Regional fire and forestry services jointly train crews to carry, mount and fly a flame attachment for prescribed burning.
We need a folding multi-rotor drone that carries an inert dummy of that attachment, for 2,000 training sets a year.

1. Price: aim for 2,500 euros a set, without battery and flight set.
2. Size class: 1045 mm between opposite rotor axes, as our flying areas are laid out for it.
3. Useful load: 4.5 kg, dummy included. Take-off mass with dummy and battery: 10 kg at most.
4. Power: our own packs, 22.2 V, 16 Ah, 170 x 110 x 50 mm, 2.0 kg. With the dummy, it hovers for 0.22 h at about 1500 W.
5. If one rotor stops at full load, the pilot must still be able to land under control.
6. Transport: with the dummy off, it goes into a box of 600 x 600 x 600 mm inside, with no loose pieces.
7. Landing: 1 m/s downward at full load, also while drifting sideways. In flight, no landing gear may hang below the payload; it clears within 4 s.
8. It takes our flight set: controller 54 x 39 x 15 mm, inertial unit 41 x 31 x 26, power unit 40 x 28 x 10, status light 30 x 30 x 8, and a compass antenna 62 across that must stand away from power leads.
9. The pilot must see from the ground which way the nose points.
10. The dummy shows the attachment's outer shape, is at most 1.1 m long and 2.5 kg, and can neither hold nor pass liquid. No electrical lead may run to it. One person takes it off with one hexagon key in ten minutes.
11. Bidders name a second source for each bought mechanical item. A crew changes a damaged arm in 30 minutes.
12. Use: outdoors, dry weather, 0 to 40 °C.

---

**What the numbers ask for**

With the dummy I budget 8.9 kg: airframe 4.4, flight set 0.2, battery 2.0, payload 2.3. With the full 4.5 kg of load it is 8.9 - 2.3 + 4.5 = 11.1 kg, and that sizes the structure.

The pack holds 22.2 V x 16 Ah = 355 Wh, and 1500 W for 0.22 h takes 330 Wh, or 93 % of it. There is no power to waste, so the rotors should be as large as the class allows. Eight axes on a 1045 mm circle stand 400 mm apart. Rotors of 381 mm leave about 10 mm between the closest tips, because the axes lean.

Six rotors would be cheaper. With a motor that I expect to give 2.5 kg of thrust, losing one of six means easing off the opposite one as well: 4 x 2.5 = 10 kg, less than 11.1. Losing one of eight leaves 6 x 2.5 = 15 kg. So I take eight.

A 400 rpm/V motor gives 0.024 N m/A, so 22.5 A makes 0.54 N m at the peak. It can hold 0.4 N m. Torque goes with thrust, so hovering at full load, with 11.1 / 8 = 1.39 kg a rotor, takes 0.54 x 1.39 / 2.5 = 0.30 N m. With six working, it is 0.40 N m, right at the limit. But opposite rotors turn the same way, so six equal ones would spin the aircraft. To hold its heading, the opposite one must keep pulling, and four of the seven then give about 1.96 kg each, at 0.42 N m. That is past the lasting torque but below the peak: at best enough to land, not to carry on. The shaft runs in two 684 ball bearings, 18.5 mm apart.

**Getting the arms into a 600 mm box**

Arms that swing sideways about upright pivots lose at once. Pivoted 170 mm from the middle and 359 mm long, they reach sqrt(170² + 359²) = 397 mm when they lie tangent to the hub, or 794 mm across. I fold them down about level pivots instead. The hanging motors then stay within a radius of about 242 mm, and their rings end some 28 mm above the ground.

This also settles the lock. Thrust turns the arm upward with 24.5 N x 0.359 m = 8.8 N m, and presses the arm root's back on a die-cast bracket. The lever on top hooks over a tooth and carries only the arm's weight, with its jolt in a landing. It turns by 90 degrees, and a ball plunger clicks in at both ends.

Carbon tube would suit the arms, but the price decides for 6061-T6 aluminium, 25 x 1 mm. Each tube is 322 mm long and weighs 65 g, against about 39 g in carbon, so eight cost me 0.2 kg. Full thrust bends the tube with 18 MPa where it leaves the root, and lifts its end by less than 1 mm. The hub is two laser-cut aluminium plates, 2 mm thick and 38 mm apart, which clears the 26 mm inertial unit.

Roots and motor mounts are moulded in glass-filled nylon, bonded and riveted to the tube. The two nose arms use the same moulds in red, which marks the nose without another tool.

Each motor stands on a phenolic plate that floats in four rubber dampers. The controller sits below, clamped between mount and heat sink, with its heat going into the air under the arm. The phase leads cross under the motor in a slack bow, so the dampers carry the motor and the solder joints don't. The moulded blades turn on steel posts held at both ends by an upper and a lower bar; rotation flings them open.

**A landing that must not reach the servo**

Fixed legs would hang below the payload, so each leg swings up by 70 degrees. If legs and buffers give about 10.5 mm, a landing at 1 m/s puts 11.1 x 1² / 0.0105 = 1057 N on the skids, some 530 N a leg. This stiffness needs a drop test.

The foot stands 147 mm outside its pivot. In a drifting landing with a friction of 0.8, as for rubber on dry concrete, a leg sees 530 x 0.147 + 424 x 0.336 = 220 N m. The links act 27.5 mm from the pivot, so the pair carries 8.0 kN. On an 18 mm crank at right angles that would be 144 N m, and a standard servo stalls at 3.

So with the leg down, crank and links stand just past their straight line. The force then passes 1.4 mm from the crank's axis, and its 11 N m goes into two steel stop pins. Two cranks in composite bushes, tied by a steel standoff, keep the side load off the servo too. Lifting is easy: 0.3 kg at some 0.23 m is 0.68 N m at the leg, of which the linkage passes on 0.48 at most, against 1 N m lasting. The crank's 155 degrees at 50 degrees/s take 3.1 s.

With the arms' 25 x 1 tube as a strut, the legs would give 12 mm, and it would see about 380 MPa at its socket, where 6061-T6 yields at 240. So the strut is 7075-T6, which yields at about 455, with a wall of 1.5 mm. That takes its section modulus from 435 to 614 mm³ and leaves 10.5 mm of give, so it sees 380 x 435 / 614 x 12 / 10.5 = 308 MPa.

The skid is thinner, 15 x 1.5 mm. With 264 N on each end, 202 mm from the tee, it sees 53 N m / 196 mm³ = 270 MPa. The shallow notch that keys it to the tee's screw leaves 187 mm³, or about 285 MPa. That rules out 6061, so the skid is 7075-T6 too. A pitched landing on gripping ground may bring the notch to some 378 MPa; a wall of 1 mm would see 430 beside the tee, and pass yield at the notch. A nylon tee would be past its limit when one skid end lands first. Die-cast like the socket, it sees some 100 MPa, and A380 yields at about 160.

The linkage isn't strong enough yet. At 8.0 kN, each crank's 12 mm hub sees up to 4000 N x 9 mm / 167 mm³ = 216 MPa where it enters its bush, so linkage, housing and socket have to be worked anew at that force. Housing, cranks, socket and tee are die-cast in A380: 4,000 or more of each a year carry the dies, and ribs and bosses come free.

**Keeping the dummy inert**

I make the dummy inert by its shape, not by a plug that someone could remove. The upper shell is open below and stands over a large window in the deck. The lower pan has seven open slots. The cap is bonded on a closed neck. The boom is a solid phenolic rod of 25 x 500 mm, the loop is solid aluminium rod, and no lead runs to them. The shells are ASA, moulded with 3 mm walls.

The deck hangs from two 12 mm rails, which clamps and plates join to four hangers under the hub. Eight M3 screws in these hangers release the whole dummy.

**Leads, assembly and service**

The battery is strapped to a tray under the hub. Its two bullet plugs are fitted opposite ways round, so the poles can't be crossed. A heavy-copper board feeds eight coaxial leads, which pass through brackets and tubes with slack for the 31 mm that folding draws. The compass stands on a folding mast, with a rod of 100 mm, above the hub.

Motors, arms and legs are built aside. Brackets and boards go on the lower plate, then legs and upper plate, then levers and arms, and last mast, battery and dummy. To change an arm, the crew takes off the centre cover (eight screws), parts the leads and draws one M4 pivot screw.

**Against the list**

- Price: not costed, which has to be done before release. Aluminium in place of carbon, shared moulds and standard tube sizes serve it.
- Class: met, 1045 mm.
- Useful load of 4.5 kg: to be tested; the sizes above are worked at 11.1 kg, and the aluminium airframe may come out 1.3 kg over its budget, with leads and fuses counted. Either it sheds that, or the sizes must be worked again at 12.4 kg.
- Take-off mass: to be weighed. I expect about 9.7 kg, some 0.3 of it in leads, with the airframe heavier than budgeted and the dummy lighter.
- Hover of 0.22 h at 1500 W: missed by calculation, as I reckon 1500 W for the budgeted 8.9 kg. There it uses 93 % of the pack. That leaves one minute to land, so the controller does it by itself on low voltage. The expected 9.7 kg takes 1500 x (9.7 / 8.9)^1.5 = 1707 W, and the same share of the pack then lasts 330 / 1707 = 0.19 h. So the airframe has to lose weight, and the true power is to be tested. With 4.5 kg on board, at the budgeted 11.1 kg, I expect about 2.1 kW, and so 9 to 10 minutes from the same share of the pack. With the airframe 1.3 kg over its budget, it is 12.4 kg, about 2.5 kW and 8 minutes.
- One rotor out: to be tested. The thrust figure is still an expectation, and an airframe over its budget takes the six motors past their lasting torque. Holding the heading does so already at 11.1 kg, and takes 0.47 N m at 12.4 kg. So the motor needs more lasting torque, or its heating has to be worked out for the time that a landing takes.
- Box: met, about 470 x 522 x 540 mm with the mast folded. With the dummy on, the nose arms come to rest on it after 58 degrees.
- Landing: missed. Strut, skid and tee hold by calculation at 11.1 kg, but the cranks' hubs would yield at 8.0 kN. Once linkage, housing and socket are worked anew, the legs need their drop test.
- Gear clear of the payload in 4 s: met by calculation, 3.1 s.
- Flight set: met for the places of all units. The compass stands on the mast, about 130 mm above the hub's power leads; its error at full current is to be tested.
- Nose marking: to be tested at flying distance. Two arms have red roots and motor mounts, but their tubes are black. The lock levers are yellow, as eight red ones would blur the mark.
- Dummy: length met, about 975 mm; mass to be weighed, estimated at 1.8 kg; no leads, met. No liquid: met. The small case screwed under the deck would hold some 60 ml, so a slot in each long side drains it down to its floor. The boom saddle's pockets would hold some 11 ml, and drain through slots in their sides, as the boom closes the floor. Removal takes one 2 mm key; the ten minutes are to be tested.
- Second sources: not yet named. Bearings, screws, inserts and servo are standard items; the motor is the hard case. All must be named in our bid, with a second stator and magnet ring that fit.
- Arm change in 30 minutes: to be tested.
- Weather: dry use only, as motors and hub are open. Controller temperature at 40 °C is to be tested, and so is the hover time at 0 °C, where a lithium pack gives less.

One more trade-off: a fuse can stop a rotor in flight, but without fuses a short could set the pack alight. So each motor lead has one of 30 A (22.5 / 0.75) on the distribution board, which stops just one rotor. The pack lead needs one of 250 A (180 / 0.75), which only a short blows. A bolted fuse of that size is about 70 mm long before its lugs, and the lead runs free for only 69 mm between clamp and plug, so its place has to be worked out.

To the buyer: the model that follows has neither the pack fuse nor the stronger linkage, housing and socket yet. It can't be released until they are in.

design.py (build123d, millimetres) builds the pieces and their assembly, and ends with product, the parts list, where each made piece names the folder of its shop programs. Its other words: bodies: what moves as one, the first standing still; joins: how the copies of a body hold; joints: a tree, each at 0 in the pose drawn; flexible: thin and springy; stops: copies that meet at the end of a range; loops: pins that close a linkage; followers: pushed along until they touch; springs: their two ends; cables: drawn only; order: each copy with the way it comes from, and how far; show: about six seconds of the product at work; set: formed after fitting; yearly: how many are made in a year; spec: the ratings, loads, sizes and flows of such a product; drives: what moves each axis; tools: tool points with their payload; balances: it walks, flies, swims or balances; tolerances: datums, sizes and fits that matter, by piece. Part 1 of 4:

FILE: design.py
"""Folding octocopter of the 1045 mm class, carrying an inert payload dummy.

The dummy has the outer shape of a flame attachment, and none of its function:
unsealed empty shells, a blind cap, a solid boom and a solid loop, with no lead or passage.
"""

import math
from collections import defaultdict
from functools import cache

from build123d import *


FRAME = "aluminium 6061-T6"
LEG_ALLOY = "aluminium 7075-T6"
LAMINATE = "phenolic laminate"
NYLON = "PA6-GF30"
DIE_CAST = "aluminium A380"
DRAFT, LEAD_IN = 1, 0.5
PITCH = {2.5: 0.45, 3: 0.5, 4: 0.7, 5: 0.8}
VOLTS, MOTOR_AMPS = 22.2, 22.5
M3_CLEAR = 3.4
PILOT = 2.4  # cored for a 2.9 thread-forming screw

# Hub
ARMS = 8
NOSE = (3, 4)  # the red arms
PLATE = 2
HUB_LOW = 411  # underside of the lower plate
HUB_GAP = 38
HUB_FLOOR = HUB_LOW + PLATE
HUB_ROOF = HUB_FLOOR + HUB_GAP
HUB_TOP = HUB_ROOF + PLATE
LOBE_ROOT, LOBE_TIP = (130, 22), (166.4, 20.5)  # radius, half width
WINDOW_R, TAB_R, TAB_HALF = 101, 72, 12
COVER_TIP, COVER_NOTCH, COVER_SCREW_R = 90, 64, 79
COVER_SLOT = (45, 28, 4)  # radius of its middle, length, width
COVER_HOLES = [(s * 22, 0) for s in (-1, 1)]
PILLAR_R = 113
POWER_D, POWER_SCREW_R, POWER_LIFT = 84, 34.5, 3  # distribution board
ARM_PADS, AUX_PADS, BATTERY_PAD = (27, 35.5), 35, (10, 9.5)  # where its leads are soldered
WIRE_HOLE, MAIN_HOLE = 2.4, 5.2
POWER_COVER_H = 14
LEAD_GRIP, LEAD_NOTCH = (4.4, 7, 4), 6.2  # the cover squeezes a rubber ring on each arm's lead
MOTOR_FUSE, FUSE_R = (13, 6, 11), 20.5  # one for each arm's lead, on the distribution board
BOARD_T = 1.6
LEG_BOARD, LEG_BOARD_Y = (36, 66), -107
LEG_BOARD_HOLES = [(-10.5, -11), (10.5, -11), (-14.3, 17)]
LEG_PLUGS = {"supply": (-9, 30), "signal": (9, 30), "left": (-6.5, -30), "right": (6.5, -30)}
MODULES = {  # size, place on the lower plate
    "Main controller": ((54, 39, 15), (82, 0)),
    "Inertial unit": ((41, 30.5, 26), (-72, 0)),
    "Power unit": ((27.6, 39.5, 10), (0, 72)),
}
STATUS_LIGHT, STATUS_LIGHT_AT = (30, 30, 8), (-105, 353)  # on the front of the left nose hanger
LEAD_HOLE = (42, 22)  # the battery leads' way
LEAD_CLAMP, LEAD_CLAMP_X = (10, 30, 20), 38
ARM_PLUG, ARM_PLUG_R, SLACK_SIDE, SLACK_Z = (9, 24), 76, 38, (424, 441)  # each arm's lead swings aside, for the 31 mm that folding draws
TAPE, TAPE_X = (47, 100, 1), -113
AUX_PLUG, AUX_AT, AUX_TURN = (22, 16, 8), (-134, 24), 25  # XT60, under the plate's edge at the nose

# Arm hinge, about its pivot
FOLD_R, FOLD_Z, RISE = 170, 417, 8
FOLD = 90 + RISE
NOSE_FOLD = 58  # there the nose arms come to rest on the payload; without it they fold as far as the others
BRACKET_BACK, BRACKET_FRONT, BRACKET_HALF, BRACKET_GAP = -25, -2.5, 17.5, 11
BRACKET_LOW, BRACKET_HIGH = HUB_FLOOR - FOLD_Z, HUB_ROOF - FOLD_Z
BRACKET_BRIDGE, BRACKET_EAR_R, BRACKET_DRAFT = 4, 5, 0.7
BRACKET_SCREW = (-17, 14)
BRACKET_PEG, BRACKET_PEG_D = (-9, 14), 3  # two pegs aim each arm
STOP_NOTCH, STOP_FACE, STOP_HEEL = (-19.5, 7.3), (-14, -22), -30  # the folded arm's buffer, in a notch of the lower plate
LOCK_X, LOCK_STEM, LOCK_TURN = -12, 8, 90
LOCK_HOOK, LOCK_HOOK_Z, LOCK_NOSE, LOCK_HIGH = 14.6, 1.6, 17.5, 16.5
LOCK_SKIRT, LOCK_BOSS_Z, LOCK_CELL = (5, 8.5), 2, 6
LOCK_RAMP, LOCK_TIGHT = (-0.4, -3.4), 0.04  # centre of the hook's flare, which draws the arm up the last 2 deg
PLUNGER, PLUNGER_R, PLUNGER_Z, BALL_D, DETENT_D = (4, 9), 8.5, -1.8, 2.5, 1.8  # the lever clicks in at both ends
BALL_Z = math.sqrt(BALL_D**2 - DETENT_D**2) / 2 - PLATE
WAVE_T, LOCK_WAVE = 0.15, (8.2, 14, 0.6)  # 1.08 high when free
LOCK_WASHER = (3.2, LOCK_WAVE[1], 1)
LOCK_STEM_L = PLATE + BRACKET_BRIDGE + LOCK_WAVE[2]

# Arm, about its pivot and along its tube
TUBE_D, TUBE_WALL, TUBE_Z = 25, 1, 21
SOCKET_D, SOCKET_DRAFT = TUBE_D + 0.1, 0.5
ARM_L, LEAN = 359, 3
ROOT_R, ROOT_L, ROOT_FLOOR, ROOT_LUG_R, ROOT_LUG_HALF = 15, 38, 4, 4.5, 10.6
ROOT_RIVET, MOUNT_RIVET, RIVET_D = 22, -43, 3.2
GROMMET_D, GROMMET_L = TUBE_D - 2 * TUBE_WALL + 0.3, 8  # grips the leads in the tube's mouth
POWER_LEAD, SIGNAL_LEAD = (4.5, 2.5), (2, -3.5)  # diameter, place across the tube

# Motor pod, about the rotor's axis at the level of the tube's
RING_R, RING_LOW, RING_HIGH, RING_BORE = 30, -5, 2.5, 26.5
EAR_AT, EAR_D = 28.5, 7.4
SLEEVE_R, SLEEVE_MOUTH, SLEEVE_FLOOR, SLEEVE_END = 14.5, -57, -33, -30.5
ARM_TUBE_L = ARM_L + SLEEVE_FLOOR - ROOT_FLOOR
ESC_D, ESC_Z, ESC_NOTCH = 55.4, -4.2, 5.3  # its four ears are clamped between mount and heat sink
PAD, PAD_X, PAD_T, PAD_WINDOW = (31, 23), 7.5, 1.5, (18, 6)  # soft gap filler under the transistors
PAD_Z = ESC_Z - 0.8 * PAD_T  # squeezed by a fifth
SINK_R, SINK_LOW, SINK_FLOOR, SINK_FINS = 29.5, -14, -9.5, 44
POD_EYELET = (3.2, 4, 5, 7, 0.5)  # bore, outside, length, flange, its thickness: the screw tightens on it
POD_SCREW_L = 20
DAMPER_D, DAMPER_NECK, DAMPER_LIPS, PLATE_EAR_D = 7.4, 5.4, (1, 1.9), 9  # the motor plate floats between the lips, which are squeezed by 0.4
DAMPER_Z = RING_HIGH + POD_EYELET[4]
MOTOR_Z = DAMPER_Z + DAMPER_LIPS[0] + PLATE
MOTOR_SCREW_R = 12.5  # four M3 on a circle of 25
PHASE_X, PHASE_LEAD_D, PHASE_WAY, PHASE_HOLE = 13, 2.4, 4.5, 1.8
PHASES = [(PHASE_X, y) for y in (-5.8, 0, 5.8)]  # where the motor's leads are soldered to the controller
EXIT_X, EXIT_PITCH = -14.5, 5.6  # they leave the motor on the far side and cross under it in a slack bow, so that the dampers alone carry it
PHASE_EXITS = [(EXIT_X, k * EXIT_PITCH) for k in (-1, 0, 1)]
PHASE_BEND, PHASE_RUN_Z = 3 * PHASE_LEAD_D, 1.2
PHASE_WINDOW = (EXIT_X + 0.9, 5.4)  # in the motor plate: place, width
LEAD_BUSH, LEAD_BUSH_MOUTH = (PHASE_LEAD_D + 0.1, PHASE_WAY - 0.05, 5, 5.2, 0.5), 3.6  # it lines the whole hole, and its bell mouth guides the bend
LAMP_AT = (10.6, -22.2)  # the controller's status light
SUPPLY_PADS, SIGNAL_PAD = [(-21.5, 6.5), (-22.5, 0)], (-21, -7)  # on the controller

# Motor, above its plate
BASE_D, BASE_T, BASE_SHOULDER, BASE_TUBE, BASE_BORE, BASE_H = 40, 4.5, 18, 14, 7.5, 25
BASE_GROOVE = (1.7, 1.1, 0.5)  # round the flange: level, width, depth
BEARING = (4, 9, 4)  # 684
BEARING_SEAT = BEARING[1] - 0.01  # as tight as the bearing's play allows; retaining compound keeps it
BEARING_Z = (2.5, BASE_H - BEARING[2])
STATOR_D, STACK, STACK_Z, SLOTS, MAGNETS = 41, 14, 9.5, 24, 22
BELL_D, BELL_BORE, BELL_LOW, BELL_HIGH = 46, 44, 6.5, 25.5
CAP_D, CAP_UNDER, CAP_TOP, CAP_SEAT, VANES = 41.2, 30.5, 32, 33, 12
RIM_R, RIM_Z = CAP_D / 2 + 0.25, BELL_HIGH + 1.2
SPIGOT_D, SPIGOT_LOW, CAP_HUB, SEAT_D = BELL_BORE - 0.06, BELL_HIGH - 1.7, 9, 25
CAP_STOCK, CAP_GRIP = 0.4, 5  # cast on to be turned off; the lathe holds the cap by a ring on its top
SHAFT_D, SHAFT_LOW, SHAFT_HIGH = 4, 0, 35
CAP_BORE = SHAFT_D - 0.015
SHIM = (SHAFT_D + 0.05, 5.2, 0.5)  # on the inner rings only; the lower one is chosen to leave 0.05 of end play
CAP_HUB_Z = BASE_H + SHIM[2]
CLIP_GROOVE, CLIP_T = 3.2, 0.6  # DIN 6799
CLIP_ROOM = (17, 2.6)  # a recess in which the clip is pushed on from the side
CLIP_SEAT = (7.4, 0.8)  # in the cap: the upper clip stops the press, and keeps the bell on
CLIP_Z = (BEARING_Z[0] - SHIM[2] - CLIP_T, CAP_SEAT - CLIP_SEAT[1])

# Propeller, 381 x 132
PIVOT_R, BLADE_L, BLADE_PITCH, TOE = 24, 166.5, 132, 6.6
BAR_W, BAR_LOBE_R, BAR_T, TOP_BAR_T, BAR_SCREW_R = 12, 9, 3, 2, 8.5
BLADE_ROOT_T, WASHER_T = 4, 0.5
POST_D, POST_L = 5.4, BAR_T + BLADE_ROOT_T + 2 * WASHER_T  # each blade turns on a plain steel post between the bars
BLADE_EYE = POST_D + 0.2
BLADE_WASHER, BLADE_WAVE = (BLADE_EYE, 10, WASHER_T), (BLADE_EYE, 9.5, WASHER_T)  # the wave washer is 0.9 high when free
BLADE_Z = CAP_SEAT + BAR_T + WASHER_T + BLADE_ROOT_T / 2
TOP_BAR_Z = BLADE_Z + BLADE_ROOT_T / 2 + WASHER_T
BLADE_ROWS = [  # station, leading edge, trailing edge, thickness, share of the full pitch angle
    (3, 4.6, -4.6, 3, 0), (8, 6.4, -6.4, 3, 0.1), (13, 8, -8, 3, 0.3), (18, 10.2, -11.2, 3, 0.53), (23, 11.7, -16.3, 3, 0.74),
    (28, 11.6, -20.2, 3, 0.88), (34, 11.4, -20.6, 3, 0.98), (42, 11, -19.7, 2.9, 1), (54, 10.5, -18.3, 2.7, 1), (72, 9.7, -16.3, 2.4, 1),
    (95, 8.7, -13.6, 2.1, 1), (119, 7.6, -10.9, 1.8, 1), (143, 6.5, -8.2, 1.5, 1), (BLADE_L, 5.5, -5.5, 1.2, 1)]
BLADE_EDGE = 0.8
BLADE_OPEN = 90 + TOE
BLADE_SWING = (217, 195)  # until its leading or its trailing edge meets the bar
PARKED = (4, 19, 5, 0, 2, 8, 38, -11)

# Landing gear, about the leg's pivot: y outward
LEG_Y, LEG_Z, LEG_L, SPLAY, LEG_LIFT = 101, 336, 355, 24.5, 70
CHEEK_OUT, CHEEK_IN, HOUSING_DRAFT = 28, 22.9, 0.6
HOUSING_TOP = HUB_LOW - LEG_Z
HOUSING_IN, HOUSING_OUT, HOUSING_WALL_Z, HOUSING_BEAM_Z = -23.5, 52, 52, 58
HOUSING_SCREWS = [(s * 25, y) for s in (-1, 1) for y in (-10, 18)]
BEAM_SCREW, BEAM_NOTCH = (8, 66), (15, 6, 5)  # on the outer beam: x and z; x, width and depth
PIVOT_EYE, PIVOT_PIN, PIVOT_HEAD = 8.5, (5, 60), (8, 2)  # a headed pin slips through both eyes, and an E-clip keeps it
PIVOT_CLIP, PIVOT_GRIP = (4, 9, 0.7), 2 * CHEEK_OUT + 0.4
SERVO_AT, SERVO_HOLES, SERVO_POST = (34, 35), [(x, y) for x in (-34, 14) for y in (-5, 5)], 15
SERVO_EAR, SERVO_EYELET = (4.4, 2.5), (2.6, 4.3, 2.8, 6.5, 0.4)  # hole and thickness; an eyelet fills each hole
SPLINE_D, SPLINE_ROOT, SPLINE_TEETH, SPLINE_PLAY = 5.9, 5.3, 25, 0.04
CRANK_TIE, LINK_SLEEVE = (4, 7, 25), (4.2, 6, 3)  # a steel standoff ties a crank in each cheek into one crankshaft, with a link on each side of the strut
HORN_X = CRANK_TIE[2] / 2
CRANK_X = HORN_X + LINK_SLEEVE[2]  # each crank runs 1.6 or more clear of its cheek
CRANK_R, CRANK_W, CRANK_T, CRANK_L, CRANK_SOCKET, CRANK_RECESS, OVER_CENTRE = 18, 16, 5, 17.9, 3.3, 4.4, 3
CRANK_SEAT, CRANK_FILLET, DRIVER_WAY = (8.2, 2.4), 1, 9  # the tie's screws lie sunk, and go in through a notch in each cheek
CRANK_BUSH, BUSH_FACE, BOSS_D, CROSS_BOSS_D = (12, 14, 10), 33, 20, 17  # the bushes keep landing loads off the servo
BOSS_RIBS, BOSS_RIB_W = (-7, 7), 3.5  # they carry each bush's moment up to the outer beam
STOP_PIN = (3, 12)
CRANK_HUB = CRANK_BUSH[0] - 0.04
HORN = (15, -26)  # on the strut's frame
LINK_T, LINK_W, LINK_PIN = 2.5, 10, LINK_SLEEVE[1]
ANCHOR, RAIL_AT, CROSS_Z, CROSS_SEAT = (10, 19.5), (-13, 40), 62, 13
CROSS_MOUTH = HOUSING_IN - 9
SOCKET_FLOOR, SOCKET_MOUTH, SOCKET_HALF, SOCKET_SCREW = -15, -48, 22.6, (-19, -43)
SOCKET_RIB = (7.5, 11.5, 9.5)  # two ribs brace the pivot's tube against the links' thrust: from x, to x, half their foot
TEE_HALF, TEE_NECK, TEE_FLOOR, TEE_TOP, TEE_SCREW_Z, TEE_LUG = 13, 10.5, 17, 36, 8.5, (17.5, 32)
TEE_JAWS, TEE_SLIT, TEE_JAW_TOP = (3.8, -5), 1.8, 12.3  # the slit runs right through, and frees one jaw from the strut's socket
TEE_SLIT_END, TEE_SLIT_ROOT = TEE_FLOOR + 2, 0.7  # the strut's slit ends round, above the socket's floor
TEE_CORES, TEE_CORE_W, TEE_WEB = [(6.3, 8.9, 0, 4.2), (-4.7, 11.4, 90, 6.6)], 3.2, 2.6  # slots in both ends of each jaw: y, z, angle, length; they leave a web for the screw
SKID_NOTCH, SKID_SCREW_L = (2.5, 0.6), 22  # the clamp's screw lies in a notch across the skid, and keys it
SEAT_CORE = SOCKET_D - 0.6  # the strut's two seats are cored, then milled straight
STRUT_L = LEG_L + SOCKET_FLOOR - TEE_FLOOR
SKID_D, SKID_L, LEG_WALL, BUFFER_D, BUFFER_L, BUFFER_END = 15, 460, 1.5, 26, 30, 3
COLLAR_Z, COLLAR_H, COLLAR_SCREW, COLLAR_JAWS = -150, 7, 19, (4.8, -7.2)
SPRING_D, SPRING_WIRE, SPRING_COILS = 8, 0.8, 56
TAG, TAG_Z = (22, 27, 0.3), 77  # on the spring's wire

# Rails and hangers
RAIL_D, RAIL_WALL, SLIT = 12, 1, 1.2
RAIL_Y, RAIL_Z, RAIL_L = LEG_Y + RAIL_AT[0], LEG_Z + RAIL_AT[1], 176
CROSS_L = 2 * (LEG_Y + CROSS_MOUTH + CROSS_SEAT)
SET_SCREW_X, SET_SCREW_L = 25.2, 16  # each passes one wall of the rail, and presses the other on its seat
CLAMP_R, CLAMP_W, CLAMP_LUG, CLAMP_SCREW_Z = 9, 9, 4.8, 11.5
CLAMP_FOOT, CLAMP_FOOT_HALF, FOOT_INSERT = 5, 9, 6  # two screws in brass inserts
HANGER_X, HANGER_W, HANGER_FOOT = 79, 10, (19, -66)
HANGER_SLOT, HANGER_WEB = (12, -23, 13, 6), 1.2  # y, z, length, width; half the thickness of the web round it
AERIAL, AERIAL_TOP, AERIAL_SPLAY, COAX_D = (3, 80), 9, 45, 1.2  # the radio's two aerials hang in a V from the rear hangers, clear of plates and pack
AERIAL_HOLDER, AERIAL_X = (15, 9, 12), 8.5  # length, width, height; how far the aerial stands behind the hanger's middle
HANGER_PLATE_Z = RAIL_Z + HANGER_FOOT[1] - PLATE
LOAD_Y, LOAD_Z, LOAD_FROM, LOAD_TO, LOAD_CLAMP_X = 92, 284, -382, 120, 105

# Battery
PACK = (170, 110, 50)
TRAY, TRAY_POST, TRAY_POST_AT = (176, 132), 75, (70, 61)
TRAY_Z = HUB_LOW - TRAY_POST - PLATE
STRAP_X, STRAP_W, STRAP_T = 42, 20, 1
MAIN_LEAD_D, MAIN_LEAD_Z = 6.3, 397
BULLET_AT, BULLET_L = (112, 20, 386), 40  # behind the pack, where a hand gets round each half

# Antenna mast
MAST_AT, MAST_PIVOT, MAST_FOLD = (0, -10), 9, 82
FOOT_SPAN, FOOT_T, FOOT_SCREW_R, FORK_HALF, FORK_R, FORK_PLAY = 36, 3.6, 13, 7, 5.6, 0.3
KNUCKLE_HALF, KNUCKLE_R = 1.6, 4.2
SHOULDER, SHOULDER_THREAD, SHOULDER_HEAD = (4, 6), (3, 7), (7, 3)  # the pivot screw is tight on its shoulder, so folding can't undo it
MAST_SHIM, DISC_SPRING, DISC_SPRINGS = (4.05, 8, 0.5), (4.2, 8, 0.4), 5  # DIN 2093 A 8, 0.6 high when free: 200 N over 0.7 of travel
DISC_SPRING_H = (SHOULDER[1] - 2 * KNUCKLE_HALF - MAST_SHIM[2]) / DISC_SPRINGS
MAST_D, MAST_L, KNUCKLE_FLOOR, KNUCKLE_H = 4, 100, 8, 17
MAST_SLEEVE = (MAST_D - 0.08, 5.4, 22)
PLATFORM_D, ANTENNA_D, ANTENNA_H, ANTENNA_X = 30, 62, 14.3, 8
ANTENNA_PLUG, ANTENNA_PLUG_AT, ANTENNA_PLUG_WAY = (7, 44), (24, -44, 525), (-0.4, -0.5, -0.8)

# Inert payload dummy
DECK_Z, DECK_T, DECK_FRONT, DECK_END, DECK_HALF, DECK_TAIL = 265, 3, -377, 155, 104, 45
DECK_TOP = DECK_Z + DECK_T
DECK_CLAMPS, STOP_CLAMP_X = (-342, -94), -369
DECK_EAR_X = 115  # two ears hang the boom's saddle from the rails' ends
SHELL_X, SHELL, SHELL_WALL, SHELL_DRAFT = -236, (264, 146, 73), 3, 2
PAN, SHELL_POSTS, SHELL_POST = (256, 144, 38), [(-62, 52), (62, 52)], 55
PAN_POST, PAN_SLOT = 25, (40, 6, 30)  # length, width, pitch
NECK_Y, NECK_D, NECK_TOP, WELL_D, WELL_FLOOR = -10, 48, 92, 82, 55
DUMMY_CAP_D, DUMMY_CAP_H, DUMMY_CAP_WALL = 57, 22, 2.5
CASE, CASE_SCREW = (90, 30, 32), 32
CASES = [(-62, 0, 90), (-8, -28, 0)]  # x, y, turn: on the deck, and under it
BOOM_D, BOOM_L, BOOM_X, BOOM_DROP, BOOM_DROOP = 25, 500, 120, 28.5, 1.9
BOOM_BACK = -40
U_BOLT_X, U_BOLT_HALF, U_BOLT_L, SADDLE_L, SADDLE_PEG = 25, 14.5, 42, 64, 14
DISC_D, DISC_T = 75, 1
LOOP_D, LOOP_AT, LOOP_SEAT, LOOP_PLAY = 10, (-86, -45), 9, 3
LOOP_PATH = [(17, 100, 52), (66, 22, 100), (20, 58, 25)]  # straight, bend, radius
TAP_ALONG, TAP_D, TAP_L, TAP_KNOB = 45, 17, 22, (22, 9, 11)
TAP_CLIP_X, TAP_CLIP_W = 13, 7

sin = lambda a: math.sin(math.radians(a))
cos = lambda a: math.cos(math.radians(a))
tan = lambda a: math.tan(math.radians(a))
BOTH = (1, -1)
CUT = Mode.SUBTRACT
FRONT = Plane.XZ  # x and z; its normal is -y


def turn(point, angle):
    x, y, *rest = point
    return (x * cos(angle) - y * sin(angle), x * sin(angle) + y * cos(angle), *rest)


def ring_of(radius, count, start=0):
    return [turn((radius, 0), start + 360 * k / count) for k in range(count)]


def bearing_of(k):
    return 360 / ARMS * (k + 0.5)


def on_arms(*points):
    return [turn(p, bearing_of(k)) for k in range(ARMS) for p in points]


def angle_of(a, b):
    return math.degrees(math.atan2(b[1] - a[1], b[0] - a[0]))


def tangent(point, radius, side):
    """Where a line from the point touches a circle about the origin."""
    return turn((radius, 0), angle_of((0, 0), point) + side * math.degrees(math.acos(radius / math.hypot(*point))))


# The leg's linkage: lowered, cranks and links stand just past their straight line.
HORN_DOWN, HORN_UP = turn(HORN, SPLAY), turn(HORN, SPLAY + LEG_LIFT)
CRANK_DOWN = angle_of(SERVO_AT, HORN_DOWN) + OVER_CENTRE
CRANK_PIN = (SERVO_AT[0] + CRANK_R * cos(CRANK_DOWN), SERVO_AT[1] + CRANK_R * sin(CRANK_DOWN))
LINK_L = math.dist(CRANK_PIN, HORN_DOWN)
REACH_UP = math.dist(SERVO_AT, HORN_UP)
CRANK_TRAVEL = round(CRANK_DOWN - angle_of(SERVO_AT, HORN_UP) + math.degrees(math.acos((CRANK_R**2 + REACH_UP**2 - LINK_L**2) / (2 * CRANK_R * REACH_UP))))
CRANK_STOP = tuple(a + b for a, b in zip(SERVO_AT, turn((11, (CRANK_W + STOP_PIN[0]) / 2), CRANK_DOWN)))


# ---------------------------------------------------------------- features

def outline(*corners):
    """A face from corners (x, y) or (x, y, radius)."""
    if sum(a[0] * b[1] - a[1] * b[0] for a, b in zip(corners, corners[1:] + corners[:1])) < 0:
        corners = corners[::-1]
    with BuildSketch() as face:
        Polygon(*[c[:2] for c in corners], align=None)
        for x, y, radius in (c for c in corners if len(c) == 3):
            fillet(face.vertices().sort_by_distance((x, y, 0))[0], radius)
    return face.sketch


def oblong(x0, x1, y0, y1, radius=0):
    return outline(*[(x, y, radius) if radius else (x, y) for x, y in ((x0, y0), (x1, y0), (x1, y1), (x0, y1))])


def mirrored(*corners):
    """Corners on one side of the x axis, mirrored to the other."""
    return outline(*corners, *[(x, -y, *r) for x, y, *r in corners[::-1]])


def prism(sketch, start, end, draft=0, plane=Plane.XY, mode=Mode.ADD):
    """Extrudes a sketch from start to end along the plane's normal; it narrows by the draft."""
    body = extrude(sketch, amount=abs(end - start), dir=(0, 0, 1), mode=Mode.PRIVATE)
    if draft:
        body = body.solid().draft(body.faces() - body.faces().filter_by(Axis.Z), Plane.XY, draft)
    return add((body if end > start else body.mirror(Plane.XY)).moved(plane.offset(start).location), mode=mode)


def slab(sketch, half, draft=DRAFT, plane=Plane.XY):
    """Extrudes a sketch to both sides of a parting plane."""
    for side in BOTH:
        prism(sketch, 0, side * half, draft, plane)


def post(d, start, end, draft=0, at=((0, 0),), plane=Plane.XY, mode=Mode.ADD):
    """Round bosses or cored holes, d across at start."""
    length, way = abs(end - start), plane.z_dir * math.copysign(1, end - start)
    feet = [Plane(plane.from_local_coords((x, y, start)), plane.x_dir, way) for x, y in at]
    add([Solid.make_cone(d / 2, d / 2 - length * tan(draft), length, f) if draft else Solid.make_cylinder(d / 2, length, f) for f in feet], mode=mode)


def spun(*profile, mode=Mode.ADD):
    """Revolves corners (r, z) about z."""
    revolve(FRONT * outline(*profile), Axis.Z, mode=mode)


def seam(radius, z, depth):
    """A V-groove round z, where two shells meet."""
    spun((radius - depth, z), (radius + depth, z - 2 * depth), (radius + depth, z + 2 * depth), mode=CUT)


def hole(at, along, d, depth, **more):
    return {"at": list(at), "along": list(along), "d": d, "depth": depth, **more}


def tapped(at, along, size, length, past=2.5):
    return hole(at, along, round(size - PITCH[size], 2), length + past, tap=size, tap_depth=length)


def drill(holes):
    """Drilled holes with their points and countersinks; a thread stands at its major diameter."""
    for h in holes:
        r, depth = h.get("ream", h["d"]) / 2, h["depth"]
        wide = h.get("tap", 2 * r) / 2
        mouth = [(h["countersink"] / 2 + 0.5, -0.5), (wide, h["countersink"] / 2 - wide)] if "countersink" in h else [(wide, -0.5)]
        thread = [(wide, h["tap_depth"]), (r, h["tap_depth"])] if "tap" in h else []
        bit = revolve(FRONT * outline((0, -0.5), *mouth, *thread, (r, depth), (0, depth + r * tan(31))), Axis.Z, mode=Mode.PRIVATE)
        add(bit.moved(Plane(h["at"], z_dir=h["along"]).location), mode=CUT)


def flare(d, mouth, floor, at=((0, 0),), plane=Plane.XY, mode=CUT):
    """The lead-in of a bore."""
    post(d + 2 * LEAD_IN, mouth, mouth + math.copysign(LEAD_IN + 0.2, floor - mouth), 45, at, plane, mode)


def threads_of(holes):
    return [female(h["tap"], h["at"], Vector(h["at"]) + Vector(h["along"]) * h["tap_depth"]) for h in holes if "tap" in h]


def female(size, start, end):
    return {"male": False, "d": size, "pitch": PITCH[size], "from": list(start), "to": list(end)}


def male(size, start, end):
    return {**female(size, start, end), "male": True}


def tube(d, wall, length, holes=()):
    with BuildPart() as piece:
        post(d, 0, length)
        if wall:
            post(d - 2 * wall, 0, length, mode=CUT)
        drill(holes)
    return piece.part


def sheet(sketch, thickness, holes=(), windows=()):
    """A flat piece; holes: (diameter, places)."""
    with BuildPart() as piece:
        prism(sketch, 0, thickness)
        for window in windows:
            prism(window, 0, thickness, mode=CUT)
        for d, places in holes:
            post(d, 0, thickness, at=places, mode=CUT)
    return piece.part


def slots(places, length, width):
    """Slots at (x, y, angle)."""
    with BuildSketch() as sketch:
        with Locations(*[Location((x, y, 0), angle) for x, y, angle in places]):
            SlotOverall(length, width)
    return sketch.sketch


# ---------------------------------------------------------------- hub

BRACKET_SCREWS = on_arms(*[(FOLD_R + BRACKET_SCREW[0], s * BRACKET_SCREW[1]) for s in BOTH])
BRACKET_PEGS = on_arms(*[(FOLD_R + BRACKET_PEG[0], s * BRACKET_PEG[1]) for s in BOTH])
LOCKS = on_arms((FOLD_R + LOCK_X, 0))
PILLARS = ring_of(PILLAR_R, 4, 45)
COVER_SCREWS = on_arms((COVER_SCREW_R, 0))
POWER_SCREWS = ring_of(POWER_SCREW_R, 4, 45)
TRAY_POSTS = [(a * TRAY_POST_AT[0], b * TRAY_POST_AT[1]) for a in BOTH for b in BOTH]
FOOT_SCREWS = ring_of(FOOT_SCREW_R, 4)
AUX_WAYS = (90, 180, 270)  # to the power unit, the nose socket and the leg control board


def hub_outline(*notch):
    """notch: corners on one side of a lobe's tip."""
    (r0, w0), (r1, w1) = LOBE_ROOT, LOBE_TIP
    side = [(r0, w0, 10), (r1, w1, 2), *notch]
    return outline(*on_arms(*[(x, -y, *r) for x, y, *r in side], *side[::-1]))


@cache
def make_upper_plate():
    opening = outline(*on_arms((WINDOW_R, -TAB_HALF, 4), (TAB_R, -TAB_HALF, 5), (TAB_R, TAB_HALF, 5), (WINDOW_R, TAB_HALF, 4)))
    with BuildSketch() as tracks:  # each lever's plunger stops at the ends of its track
        with Locations(*[Location((x, y, 0), bearing_of(k)) for k, (x, y) in enumerate(LOCKS)]):
            SlotArc(Edge.make_circle(PLUNGER_R, start_angle=180.5, end_angle=179.5 + LOCK_TURN), PLUNGER[0] + 0.3)
    holes = [(M3_CLEAR, BRACKET_SCREWS + PILLARS), (3, ring_of(PILLAR_R + 6, 4, 45)), (LOCK_STEM + 0.3, LOCKS), (4.2, COVER_SCREWS)]
    return sheet(hub_outline(), PLATE, holes, [opening, tracks.sketch])


def peg_holes():
    return [hole((x, y, PLATE), (0, 0, -1), BRACKET_PEG_D + 0.1, PLATE + 1.5) for x, y in BRACKET_PEGS]


@cache
def make_lower_plate(drilled=True):
    housings = [(x, s * (LEG_Y + y)) for x, y in HOUSING_SCREWS for s in BOTH]
    leg_board = [(x, LEG_BOARD_Y + y) for x, y in LEG_BOARD_HOLES]
    screws = BRACKET_SCREWS + PILLARS + POWER_SCREWS + TRAY_POSTS + housings + leg_board
    ways = slots([(BATTERY_PAD[0], 0, 90)], *LEAD_HOLE)
    floor, half = STOP_NOTCH  # the lever's screw goes up through the notch, before the buffer fills it
    rim = hub_outline((LOBE_TIP[0], BRACKET_GAP + 1), (FOLD_R - 5.5, BRACKET_GAP), (FOLD_R - 5.5, half, 1), (FOLD_R + floor, half, 1))
    with BuildPart() as plate:
        add(sheet(rim, PLATE, [(M3_CLEAR, screws)], [ways]))
        drill(peg_holes() if drilled else [])
    return plate.part


@cache
def make_centre_cover():
    notch = turn((COVER_NOTCH, 0, 13), 180 / ARMS)
    star = outline(*on_arms((COVER_TIP, -TAB_HALF, 2), (COVER_TIP, TAB_HALF, 2), notch))
    vents = slots([(*p, 360 / ARMS * k) for k, p in enumerate(ring_of(COVER_SLOT[0], ARMS))], *COVER_SLOT[1:])
    return sheet(star, PLATE, [(M3_CLEAR, COVER_SCREWS), (2.8, COVER_HOLES + [(x + MAST_AT[0], y + MAST_AT[1]) for x, y in FOOT_SCREWS])], [vents])


def bracket_holes():
    x, y = BRACKET_SCREW
    plates = [tapped((x, s * y, z), (0, 0, way), 3, 7) for s in BOTH for z, way in ((BRACKET_HIGH, -1), (BRACKET_LOW, 1))]
    pivot = [hole((0, -BRACKET_HALF, 0), (0, 1, 0), 4.1, 8), tapped((0, BRACKET_HALF, 0), (0, -1, 0), 4, 8.5)]
    detents = [hole((LOCK_X + u, v, BRACKET_HIGH), (0, 0, -1), DETENT_D, 1.5) for u, v in (turn((-PLUNGER_R, 0), a) for a in (0, LOCK_TURN))]
    return plates + pivot + detents + [hole((LOCK_X, 0, BRACKET_HIGH), (0, 0, -1), LOCK_STEM + 0.2, BRACKET_BRIDGE + 1)]


def bracket_gap():
    """The room between the cheeks, under the bridge."""
    with BuildPart() as gap:
        prism(oblong(BRACKET_BACK - 3, BRACKET_EAR_R + 3, -BRACKET_GAP, BRACKET_GAP), -BRACKET_EAR_R - 1, BRACKET_HIGH - BRACKET_BRIDGE, BRACKET_DRAFT)
    return gap.part


@cache
def make_hinge_bracket(drilled=True):
    with BuildPart() as bracket:
        plan = oblong(BRACKET_BACK, BRACKET_FRONT, 0.2 - BRACKET_HALF, BRACKET_HALF - 0.2, 1.5)
        for z in (BRACKET_HIGH, BRACKET_LOW):
            prism(plan, 0, z, BRACKET_DRAFT)
        post(2 * BRACKET_EAR_R, -BRACKET_HALF, BRACKET_HALF, plane=FRONT)
        for d, start, end, draft in ((BRACKET_PEG_D, 0, -1.3, DRAFT), (BRACKET_PEG_D - 0.1, -1.3, -1.8, 40)):
            post(d, BRACKET_LOW + start, BRACKET_LOW + end, draft, [(BRACKET_PEG[0], s * BRACKET_PEG[1]) for s in BOTH])
        add(bracket_gap(), mode=CUT)
        for side in BOTH:  # two pockets leave a diagonal rib
            for pocket in (outline((-22.5, 7, 1), (-8.5, 7, 1), (-22.5, 21, 1)), outline((-5, 7, 1), (-5, 23, 1), (-21, 23, 1))):
                prism(pocket, side * BRACKET_HALF, side * (BRACKET_HALF - 3.5), 3, FRONT, CUT)
        drill(bracket_holes() if drilled else [])
    return bracket.part


def lever_holes():
    return [tapped((-PLUNGER_R, 0, LOCK_BOSS_Z), (0, 0, 1), PLUNGER[0], 7, 2)]


@cache
def make_lock_lever(drilled=True):
    under, over = LOCK_SKIRT
    with BuildSketch() as skirt:
        add(mirrored((-19.5, 3.8, 3), (LOCK_NOSE + 2, 12.5)))
        Circle(LOCK_NOSE + 4, mode=Mode.INTERSECT)
        with Locations((-20, 0)):
            Circle(LOCK_NOSE + 20, mode=Mode.INTERSECT)
        fillet(skirt.vertices().group_by(Axis.X)[-1], 3)
    with BuildPart() as hook:  # it passes outside the root's tooth
        post(2 * LOCK_NOSE - 1.2, under, LOCK_HOOK_Z, DRAFT)
        post(2 * LOCK_HOOK, LOCK_HOOK_Z, under, RISE + DRAFT, [(0, 0), LOCK_RAMP], mode=CUT)
        prism(oblong(0, 20, -10, 7.5), under, LOCK_HOOK_Z, DRAFT, mode=Mode.INTERSECT)
    with BuildPart() as lever:
        prism(skirt.sketch, under, over, 2)
        prism(slots([(-2, 0, 0)], 33.5, 7.6), over, LOCK_HIGH, DRAFT)
        add(hook.part)
        post(LOCK_STEM + 3, under, 0, DRAFT)
        post(7.4, under, LOCK_BOSS_Z, DRAFT, [(-PLUNGER_R, 0)])  # carries the plunger
        post(LOCK_STEM + 0.05, 0, 0.3 - LOCK_STEM_L, 0.55)
        post(LOCK_STEM - 0.1, 0.3 - LOCK_STEM_L, -LOCK_STEM_L, 45)
        for k in range(-1, 4):
            x = k * LOCK_CELL - PLUNGER_R
            prism(oblong(x - 2.4, x + 2.4, -2.3, 2.3, 1.2), LOCK_HIGH, over - 1, DRAFT, mode=CUT)
        post(PILOT + 0.1, -LOCK_STEM_L, 3.5, 0.55, mode=CUT)
        drill(lever_holes() if drilled else [])
    return lever.part


@cache
def make_fold_buffer():
    """About the arm's pivot. Its grooves slide into the lower plate's notch, where the root's lug keeps it."""
    (floor, half), (high, low), front = STOP_NOTCH, STOP_FACE, -ROOT_LUG_R - 0.4
    top, under = BRACKET_LOW, BRACKET_LOW - PLATE
    face = [(-z * tan(GUSSET_SLOPE) - ROOT_LUG_R / cos(GUSSET_SLOPE), z) for z in (high, low)]
    profile = outline((front, top + 3, 0.5), (front, -10), *face, (-4, low, 2), (STOP_HEEL, under - 3, 1), (STOP_HEEL, under), (floor + 1, under), (floor + 1, top + 3, 1))
    with BuildPart() as buffer:
        slab(profile, ROOT_LUG_HALF, DRAFT, FRONT)
        for side in BOTH:
            prism(oblong(STOP_HEEL - 2, 0, under, top), side * (ROOT_LUG_HALF + 0.1), side * half, 0.6, FRONT, CUT)
            prism(outline((-22, under - 3, 0.5), (-8.5, under - 3, 0.5), (-3.5, -15.5, 1), (-3.5, low + 3.5, 1)), side * ROOT_LUG_HALF, side * 2, 2, FRONT, CUT)
    return buffer.part


@cache
def make_power_board(plated=True):
    leads = [(MAIN_HOLE, [(BATTERY_PAD[0], s * BATTERY_PAD[1]) for s in BOTH]), (WIRE_HOLE, on_arms(*[(r, 0) for r in ARM_PADS]))]
    return sheet(Sketch() + Circle(POWER_D / 2), BOARD_T, [(3.2, POWER_SCREWS), *leads * plated])


def cover_notches():
    """The leads' ways through the cover's wall."""
    with BuildPart() as notches:
        for angle, half, high in [(bearing_of(k), 3.7, LEAD_NOTCH) for k in range(ARMS)] + [(a, 4, 9.5) for a in AUX_WAYS]:
            prism(oblong(POWER_D / 2 - 4, POWER_D / 2 + 3, -half, half).rotate(Axis.Z, angle), 0, high, 4)
    return notches.part


@cache
def make_power_cover():
    r, wall = POWER_D / 2, 1.5
    with BuildPart() as cover:
        post(2 * r, 0, POWER_COVER_H, 2)
        fillet(cover.edges().group_by(Axis.Z)[-1], 2)
        post(2 * (r - wall), 0, POWER_COVER_H - wall, 2, mode=CUT)
        post(7, POWER_COVER_H - wall, 0, DRAFT, POWER_SCREWS)
        post(M3_CLEAR + 0.2, 0, POWER_COVER_H, 0.6, POWER_SCREWS, mode=CUT)
        add(cover_notches(), mode=CUT)
    return cover.part


@cache
def make_leg_board():
    w, l = LEG_BOARD
    return sheet(oblong(-w / 2, w / 2, -l / 2, l / 2, 2), BOARD_T, [(3.2, LEG_BOARD_HOLES)])


@cache
def make_battery_tray():
    l, w = TRAY
    straps = slots([(a * STRAP_X, b * (PACK[1] + STRAP_T) / 2, 0) for a in BOTH for b in BOTH], STRAP_W + 0.4, 3.5)
    return sheet(oblong(-l / 2, l / 2, -w / 2, w / 2, 12), PLATE, [(M3_CLEAR, TRAY_POSTS)], [straps, slots([(x, 0, 90) for x in (-68, 0, 68)], 90, 22)])


# ---------------------------------------------------------------- arm

ROOT_BACK = Plane((BRACKET_FRONT * cos(RISE), 0, -BRACKET_FRONT * sin(RISE)), (0, 1, 0), (cos(RISE - BRACKET_DRAFT), 0, -sin(RISE - BRACKET_DRAFT)))
EARS = ring_of(EAR_AT, 4, 45)
MOTOR_SCREWS = ring_of(MOTOR_SCREW_R, 4, 45)
ROOT_BELLY = TUBE_Z - ROOT_R
GUSSET_SLOPE = angle_of((0, 0), (ROOT_L - 2, ROOT_BELLY)) + math.degrees(math.asin(ROOT_LUG_R / math.hypot(ROOT_L - 2, ROOT_BELLY)))


def root_holes():
    rivets = [hole((ROOT_RIVET, s * ROOT_R, TUBE_Z), (0, -s, 0), RIVET_D + 0.1, 5) for s in BOTH]
    return rivets + [hole((0, -ROOT_LUG_HALF, 0), (0, 1, 0), 4.1, 2 * ROOT_LUG_HALF + 1, countersink=5)]


def root_web():
    """The side view of the lug and of its gusset."""
    with BuildSketch() as web:
        Circle(ROOT_LUG_R)
        add(outline(turn((0, -ROOT_LUG_R), GUSSET_SLOPE), (ROOT_L - 2, ROOT_BELLY), (ROOT_L - 2, ROOT_BELLY + 1), (-1.55, ROOT_BELLY + 1), turn((0, ROOT_LUG_R), 63)))
    return web.sketch


def socket_bore(mouth, floor, at=(0, 0), plane=Plane.XY):
    """The cored seat of a 25 mm tube. Four straight ribs centre the tube, and glue fills the draft between them"""
    wide = SOCKET_D + 2 * abs(mouth - floor) * tan(SOCKET_DRAFT) + 0.1
    post(wide, mouth, floor, SOCKET_DRAFT, [at], plane)
    for angle in (45, 135, 225, 315):
        rib = oblong(SOCKET_D / 2, SOCKET_D / 2 + 2, -0.9, 0.9).rotate(Axis.Z, angle).moved(Pos(*at))
        prism(rib, floor, mouth, plane=plane, mode=CUT)
    flare(wide, mouth, floor, [at], plane, Mode.ADD)
    post(wide, mouth - math.copysign(LEAD_IN, mouth - floor), mouth - math.copysign(3, mouth - floor), 10, [at], plane)


def root_bore():
    with BuildPart() as bore:
        socket_bore(ROOT_L, ROOT_FLOOR, (0, TUBE_Z), Plane.YZ)
        post(20, ROOT_FLOOR, -4, DRAFT, [(0, TUBE_Z)], Plane.YZ)
        split(bisect_by=ROOT_BACK)
    return bore.part


@cache
def make_arm_root(drilled=True):
    belly = ROOT_BELLY
    with BuildSketch() as section:
        with Locations((0, TUBE_Z)):
            Circle(ROOT_R)
        add(oblong(-20, 20, 0, TUBE_Z), mode=CUT)
        add(outline((-ROOT_R, TUBE_Z), (-14.8, 13), (-10.9, belly), (10.9, belly), (14.8, 13), (ROOT_R, TUBE_Z)))
    with BuildPart() as gusset:
        prism(root_web(), -ROOT_R, ROOT_R, plane=FRONT)
        prism(mirrored((-6, ROOT_LUG_HALF - 1.6), (-2.5, ROOT_LUG_HALF), (ROOT_L, ROOT_LUG_HALF)), belly + 1, -6, DRAFT, mode=Mode.INTERSECT)  # leads into the fork
        for side in BOTH:
            prism(oblong(-9, 28, side * 1.2, side * 7.4, 1), -6, belly, DRAFT, mode=CUT)
    lock = Plane(Rot(0, RISE, 0) * Pos(LOCK_X, 0, HUB_TOP - FOLD_Z + LOCK_HOOK_Z))
    with BuildPart() as tooth:  # its front lies in the lever's hook
        prism(oblong(0, 8, -3.5, 3.5, 1.2), TUBE_Z + ROOT_R - 1, TUBE_Z + ROOT_R + 3.7, DRAFT)
        post(2 * (LOCK_HOOK + LOCK_TIGHT + 5 * tan(RISE + DRAFT)), -5, 5, RISE + DRAFT, plane=lock, mode=Mode.INTERSECT)
    with BuildPart() as root:
        prism(section.sketch, -4, ROOT_L, plane=Plane.YZ)
        add(tooth.part)
        prism(mirrored((-4, 14.7), (5, 14.7), (17, 12.4)), 13, 9.5, DRAFT)  # a rib on each flank
        split(bisect_by=ROOT_BACK)  # its back bears the thrust on the bracket
        add(gusset.part)
        add(root_bore(), mode=CUT)
        drill(root_holes() if drilled else [])
    return root.part


def arm_tube_holes(hand):
    """Rivet holes; those at the mount set the rotor's lean."""
    r, outer = TUBE_D / 2, ARM_L + MOUNT_RIVET - ROOT_FLOOR
    ways = [(turn((s, 0), 0), ROOT_RIVET - ROOT_FLOOR) for s in BOTH] + [(turn((0, s), -hand * LEAN), outer) for s in BOTH]
    return [hole((r * x, r * y, z), (-x, -y, 0), RIVET_D + 0.1, 4) for (x, y), z in ways]


@cache
def make_arm_tube_cw():
    return tube(TUBE_D, TUBE_WALL, ARM_TUBE_L, arm_tube_holes(1))


@cache
def make_arm_tube_ccw():
    return tube(TUBE_D, TUBE_WALL, ARM_TUBE_L, arm_tube_holes(-1))


def mount_holes():
    return [hole((MOUNT_RIVET, 0, s * ROOT_R), (0, 0, -s), RIVET_D + 0.1, 5) for s in BOTH]

def pod_outline(radius, ear=EAR_D, blend=3):
    with BuildSketch() as sketch:
        Circle(radius)
        with Locations(*EARS):
            Circle(ear / 2)
        fillet([v for v in sketch.vertices() if abs(math.hypot(v.X, v.Y) - radius) < 0.01 and abs(v.Y) > 1], blend)
    return sketch.sketch


def mount_bore():
    with BuildPart() as bore:
        socket_bore(SLEEVE_MOUTH, SLEEVE_FLOOR, plane=Plane.YZ)
        prism(oblong(-6, 6, ESC_Z + BOARD_T - 0.7, RING_HIGH + 1.5, 0.4), SLEEVE_FLOOR, -RING_BORE + 2, DRAFT, Plane.YZ)  # the leads' way
    return bore.part


@cache
def make_motor_mount(drilled=True):
    ledge = ESC_Z + BOARD_T
    with BuildPart() as sleeve:
        post(2 * SLEEVE_R, SLEEVE_MOUTH, SLEEVE_END + 1, plane=Plane.YZ)
        for side in BOTH:
            split(bisect_by=Plane((SLEEVE_END, 0, 0), z_dir=(-cos(DRAFT), 0, -side * sin(DRAFT))))
            post(8.4, side * (SLEEVE_R - 1), side * ROOT_R, 5, [(MOUNT_RIVET, 0)])  # the rivets' seats
    with BuildPart() as mount:
        cheeks = mirrored((SLEEVE_MOUTH + 0.5, 15), (SLEEVE_END, 16.8), (-23.5, 20.5), (-15, 20.5))
        for z in (RING_HIGH, RING_LOW):
            prism(pod_outline(RING_R), 0, z, DRAFT)
            prism(cheeks, 0, z, DRAFT)
        post(2 * RING_BORE, RING_HIGH, ledge, DRAFT, mode=CUT)
        post(ESC_D + 0.4, RING_LOW, ledge, mode=CUT)  # takes the controller board
        for x, y in EARS:
            prism(oblong(RING_BORE - 2, RING_R + 6, -ESC_NOTCH, ESC_NOTCH).rotate(Axis.Z, angle_of((0, 0), (x, y))), RING_LOW, ledge, DRAFT, mode=CUT)
        post(EAR_D - 0.4, ledge, RING_HIGH, DRAFT, EARS)
        post(M3_CLEAR, RING_LOW, RING_HIGH, at=EARS, mode=CUT)
        add(sleeve.part)
        post(4, RING_LOW, RING_HIGH - 2, DRAFT, [(SLEEVE_END + 2.3, s * 13.8) for s in BOTH], mode=CUT)  # cores the cheeks
        add(mount_bore(), mode=CUT)
        drill(mount_holes() if drilled else [])
    return mount.part


@cache
def make_motor_plate():
    holes = [(DAMPER_NECK, EARS), (M3_CLEAR, MOTOR_SCREWS + [LAMP_AT]), (10, [(0, 0)])]
    x, width = PHASE_WINDOW
    return sheet(pod_outline(RING_R, PLATE_EAR_D), PLATE, holes, [slots([(x, 0, 90)], 2 * EXIT_PITCH + width, width)])


@cache
def make_controller_board(plated=True):
    return sheet(pod_outline(ESC_D / 2, blend=1.5), BOARD_T, [(3.2, EARS), *[(WIRE_HOLE, SUPPLY_PADS), (PHASE_HOLE, PHASES)] * plated])


def pad_outline(grow=0):
    l, w = PAD[0] / 2 + grow, PAD[1] / 2 + grow
    return oblong(PAD_X - l, PAD_X + l, -w, w, 3 + grow)


def pad_window():
    """Room for the phase leads' solder joints."""
    return slots([(PHASE_X, 0, 90)], *PAD_WINDOW)


@cache
def make_thermal_pad():
    return sheet(pad_outline(), PAD_T, windows=[pad_window()])


def sink_holes():
    return [tapped((x, y, ESC_Z), (0, 0, -1), 3, 12.3) for x, y in EARS]


@cache
def make_heat_sink(drilled=True):
    with BuildPart() as sink:
        post(2 * SINK_R, SINK_FLOOR, SINK_LOW, 2)
        prism(pad_outline(0.5), SINK_FLOOR, PAD_Z, 3)
        post(2 * SINK_R - 5, SINK_LOW, SINK_FLOOR - 2, 4, mode=CUT)
        prism(pad_window(), PAD_Z, SINK_FLOOR, 3, mode=CUT)
        for x0, x1 in ((PAD_X - PAD[0] / 2 + 1.5, PHASE_X - 5), (PHASE_X + 5, PAD_X + PAD[0] / 2 - 1.5)):
            prism(oblong(x0, x1, 2 - PAD[1] / 2, PAD[1] / 2 - 2, 1.5), SINK_FLOOR - 2, PAD_Z - 2, 4, mode=CUT)
        fin = prism(oblong(SINK_R - 3.5, SINK_R - 0.2, -0.95, 0.95), SINK_FLOOR, RING_LOW - 0.3, 2, mode=Mode.PRIVATE)
        angles = [45 + 360 * k / SINK_FINS for k in range(SINK_FINS) if 1 < k % (SINK_FINS // 4) < SINK_FINS // 4 - 1]
        add([fin.rotate(Axis.Z, a) for a in angles])
        for z in (ESC_Z, SINK_LOW - 1):
            post(EAR_D - 0.6, SINK_FLOOR, z, 2, EARS)
        drill(sink_holes() if drilled else [])
    return sink.part


@cache
def make_damper():
    bore, neck, r, (low, high) = POD_EYELET[1] / 2, DAMPER_NECK / 2, DAMPER_D / 2, DAMPER_LIPS
    with BuildPart() as damper:
        spun((bore, 0), (r, 0, 0.3), (r, low), (neck, low), (neck, low + PLATE), (r, low + PLATE), (r, low + PLATE + high, 0.6), (bore, low + PLATE + high))
    return damper.part


@cache
def make_lead_grommet():
    with BuildPart() as grommet:
        post(GROMMET_D, 0, GROMMET_L - 1)
        post(GROMMET_D, GROMMET_L - 1, GROMMET_L, 30)
        spun((7, GROMMET_L), (7.4, 3), (8.6, 3), (9, GROMMET_L), mode=CUT)  # lets its rim give
        for d, y in (POWER_LEAD, SIGNAL_LEAD):
            post(0.95 * d, 0, GROMMET_L, at=[(y, 0)], mode=CUT)
    return grommet.part


# ---------------------------------------------------------------- motor

def base_holes():
    return [tapped((x, y, 0), (0, 0, 1), 3, BASE_T + 1.5, 2) for x, y in MOTOR_SCREWS] + [hole((x, y, 0), (0, 0, 1), PHASE_WAY, BASE_T + 1) for x, y in PHASE_EXITS]


@cache
def make_motor_base():
    seat, low, high = BEARING_SEAT / 2, BEARING_Z[0] + BEARING[2], BEARING_Z[1]
    with BuildPart() as base:
        room, floor = CLIP_ROOM[0] / 2, CLIP_ROOM[1]
        spun((room, floor), (room, 0), (BASE_D / 2 - 0.3, 0), (BASE_D / 2, 0.3), (BASE_D / 2, BASE_T - 0.5), (BASE_D / 2 - 0.5, BASE_T), (BASE_SHOULDER / 2, BASE_T),
             (BASE_SHOULDER / 2, STACK_Z), (BASE_TUBE / 2, STACK_Z), (BASE_TUBE / 2, BASE_H - 0.5), (BASE_TUBE / 2 - 0.5, BASE_H), (seat + 0.3, BASE_H),
             (seat, BASE_H - 0.3), (seat, high), (BASE_BORE / 2, high), (BASE_BORE / 2, low), (seat, low), (seat, floor + 0.3), (seat + 0.3, floor))
        z, width, depth = BASE_GROOVE
        spun((BASE_D / 2 - depth, z), (BASE_D, z), (BASE_D, z + width), (BASE_D / 2 - depth, z + width), mode=CUT)
        drill(base_holes())
    return base.part


@cache
def make_stator():
    with BuildPart() as stator:
        post(STATOR_D, STACK_Z, STACK_Z + STACK)
        spun((10.5, STACK_Z - 2.5, 1.5), (19, STACK_Z - 2.5, 1.5), (19, STACK_Z + STACK + 2.4, 1.5), (10.5, STACK_Z + STACK + 2.4, 1.5))
        post(BASE_TUBE + 0.04, 0, BASE_H, mode=CUT)
        with Locations((0, 0, STACK_Z + STACK / 2)), PolarLocations(17, SLOTS):
            Box(10, 0.8, 2 * STACK, mode=CUT)
    return stator.part


@cache
def make_magnet_ring():
    with BuildPart() as ring:
        post(BELL_D, BELL_LOW, BELL_HIGH)
        chamfer(ring.edges().filter_by(GeomType.CIRCLE), 0.3)
        seam(BELL_D / 2, BELL_LOW + 2, 0.3)
        post(BELL_BORE, BELL_LOW, BELL_HIGH, mode=CUT)
        with Locations((0, 0, STACK_Z + STACK / 2)), PolarLocations(STATOR_D / 2 + 1.1, MAGNETS):
            Box(1.4, 4.8, STACK)
    return ring.part


def cap_holes():
    return [tapped((0, s * BAR_SCREW_R, CAP_SEAT), (0, 0, -1), 3, 7.5) for s in BOTH]


@cache
def make_bell_cap(turned=True):
    """Spigot, shoulder, hub and bore are turned in one set-up, and the seat from them. The bell is then balanced with putty"""
    inner, rim, stock = RIM_R, RIM_Z, 0 if turned else CAP_STOCK
    spigot, edge, seat = SPIGOT_D / 2 + stock, BELL_D / 2 + stock, SEAT_D / 2
    with BuildPart() as cap:
        nose = [(spigot - 0.3, SPIGOT_LOW), (spigot, SPIGOT_LOW + 0.3)] if turned else [(spigot - 0.05, SPIGOT_LOW - stock)]
        spun((inner + 0.1, SPIGOT_LOW - stock), *nose, (spigot, BELL_HIGH - stock), (edge, BELL_HIGH - stock), (edge - stock / 8, rim), (inner, rim))
        top = [(seat - 0.05, CAP_SEAT)] if turned else [(seat - 0.3, CAP_SEAT + CAP_GRIP), (seat - 2.8, CAP_SEAT + CAP_GRIP), (seat - 3, CAP_SEAT + stock)]
        spun((0, CAP_HUB_Z - stock), (CAP_HUB / 2, CAP_HUB_Z - stock), (CAP_HUB / 2 + 0.2, CAP_UNDER), (CAP_D / 2, CAP_UNDER), (CAP_D / 2 - 0.4, CAP_TOP),
             (seat, CAP_TOP), *top, (0, CAP_SEAT + stock))
        post(6, CAP_UNDER, rim, 3, [(0, s * BAR_SCREW_R) for s in BOTH])
        blade = outline((15, CAP_UNDER), (CAP_D / 2 + 0.1, CAP_UNDER), (BELL_D / 2 - 0.4, rim), (16, rim))
        vane = prism(blade, -1, 1, plane=FRONT, mode=Mode.PRIVATE) & prism(oblong(10, 25, -0.75, 0.75), CAP_UNDER, rim, 0.7, mode=Mode.PRIVATE)  # the cooling fan
        add([vane.rotate(Axis.Z, 360 * k / VANES) for k in range(VANES)])
        if turned:
            post(CAP_BORE, CAP_HUB_Z, CAP_SEAT, mode=CUT)
            spun((0, CAP_SEAT), (CLIP_SEAT[0] / 2, CAP_SEAT), (CLIP_SEAT[0] / 2, CLIP_Z[1]), (CAP_BORE / 2 + 0.3, CLIP_Z[1]), (CAP_BORE / 2, CLIP_Z[1] - 0.3), (0, CLIP_Z[1] - 0.3), mode=CUT)
            drill(cap_holes())
    return cap.part


@cache
def make_motor_shaft():
    r, root = SHAFT_D / 2, CLIP_GROOVE / 2
    (a, b), (c, d) = ((z - 0.1, z + CLIP_T) for z in CLIP_Z)
    with BuildPart() as shaft:
        spun((0, SHAFT_LOW), (r - 0.3, SHAFT_LOW), (r, SHAFT_LOW + 0.3), (r, a), (root, a), (root, b), (r, b), (r, c), (root, c), (root, d), (r, d),
             (r, SHAFT_HIGH - 0.4), (r - 0.3, SHAFT_HIGH), (0, SHAFT_HIGH))
    return shaft.part


# ---------------------------------------------------------------- propeller

PIVOTS = [(0, s * PIVOT_R) for s in BOTH]
BAR_SCREWS = [(0, s * BAR_SCREW_R) for s in BOTH]
BAR_HOLES = [(3.2, BAR_SCREWS), (SHAFT_D + 0.1, [(0, 0)]), (POST_D, PIVOTS)]


def bar_outline():
    with BuildSketch() as sketch:
        SlotCenterToCenter(2 * PIVOT_R, BAR_W, rotation=90)
        Circle(BAR_LOBE_R)
        fillet([v for v in sketch.vertices() if 1 < abs(v.Y) < BAR_LOBE_R], 3)
    return sketch.sketch


@cache
def make_lower_bar():
    return sheet(bar_outline(), BAR_T, BAR_HOLES)


@cache
def make_upper_bar():
    """Screwed hard on the two posts, it ties their upper ends together."""
    hub = POST_L - BAR_T - 0.3
    with BuildPart() as bar:
        prism(bar_outline(), 0, TOP_BAR_T, 2)
        for side in BOTH:
            prism(slots([(0, side * 12, 90)], 13.5, 6.2), TOP_BAR_T, 0, 2, mode=CUT)
        post(3.3, TOP_BAR_T, 0, 2, PIVOTS, mode=CUT)
        post(10, 0, -hub, 2)
        post(6.4, -hub, 0, 2, mode=CUT)
    return bar.part


def blade_slope(station, share):
    """How steeply a section's chord rises toward the leading edge."""
    return share * BLADE_PITCH / (2 * math.pi * (PIVOT_R + station))
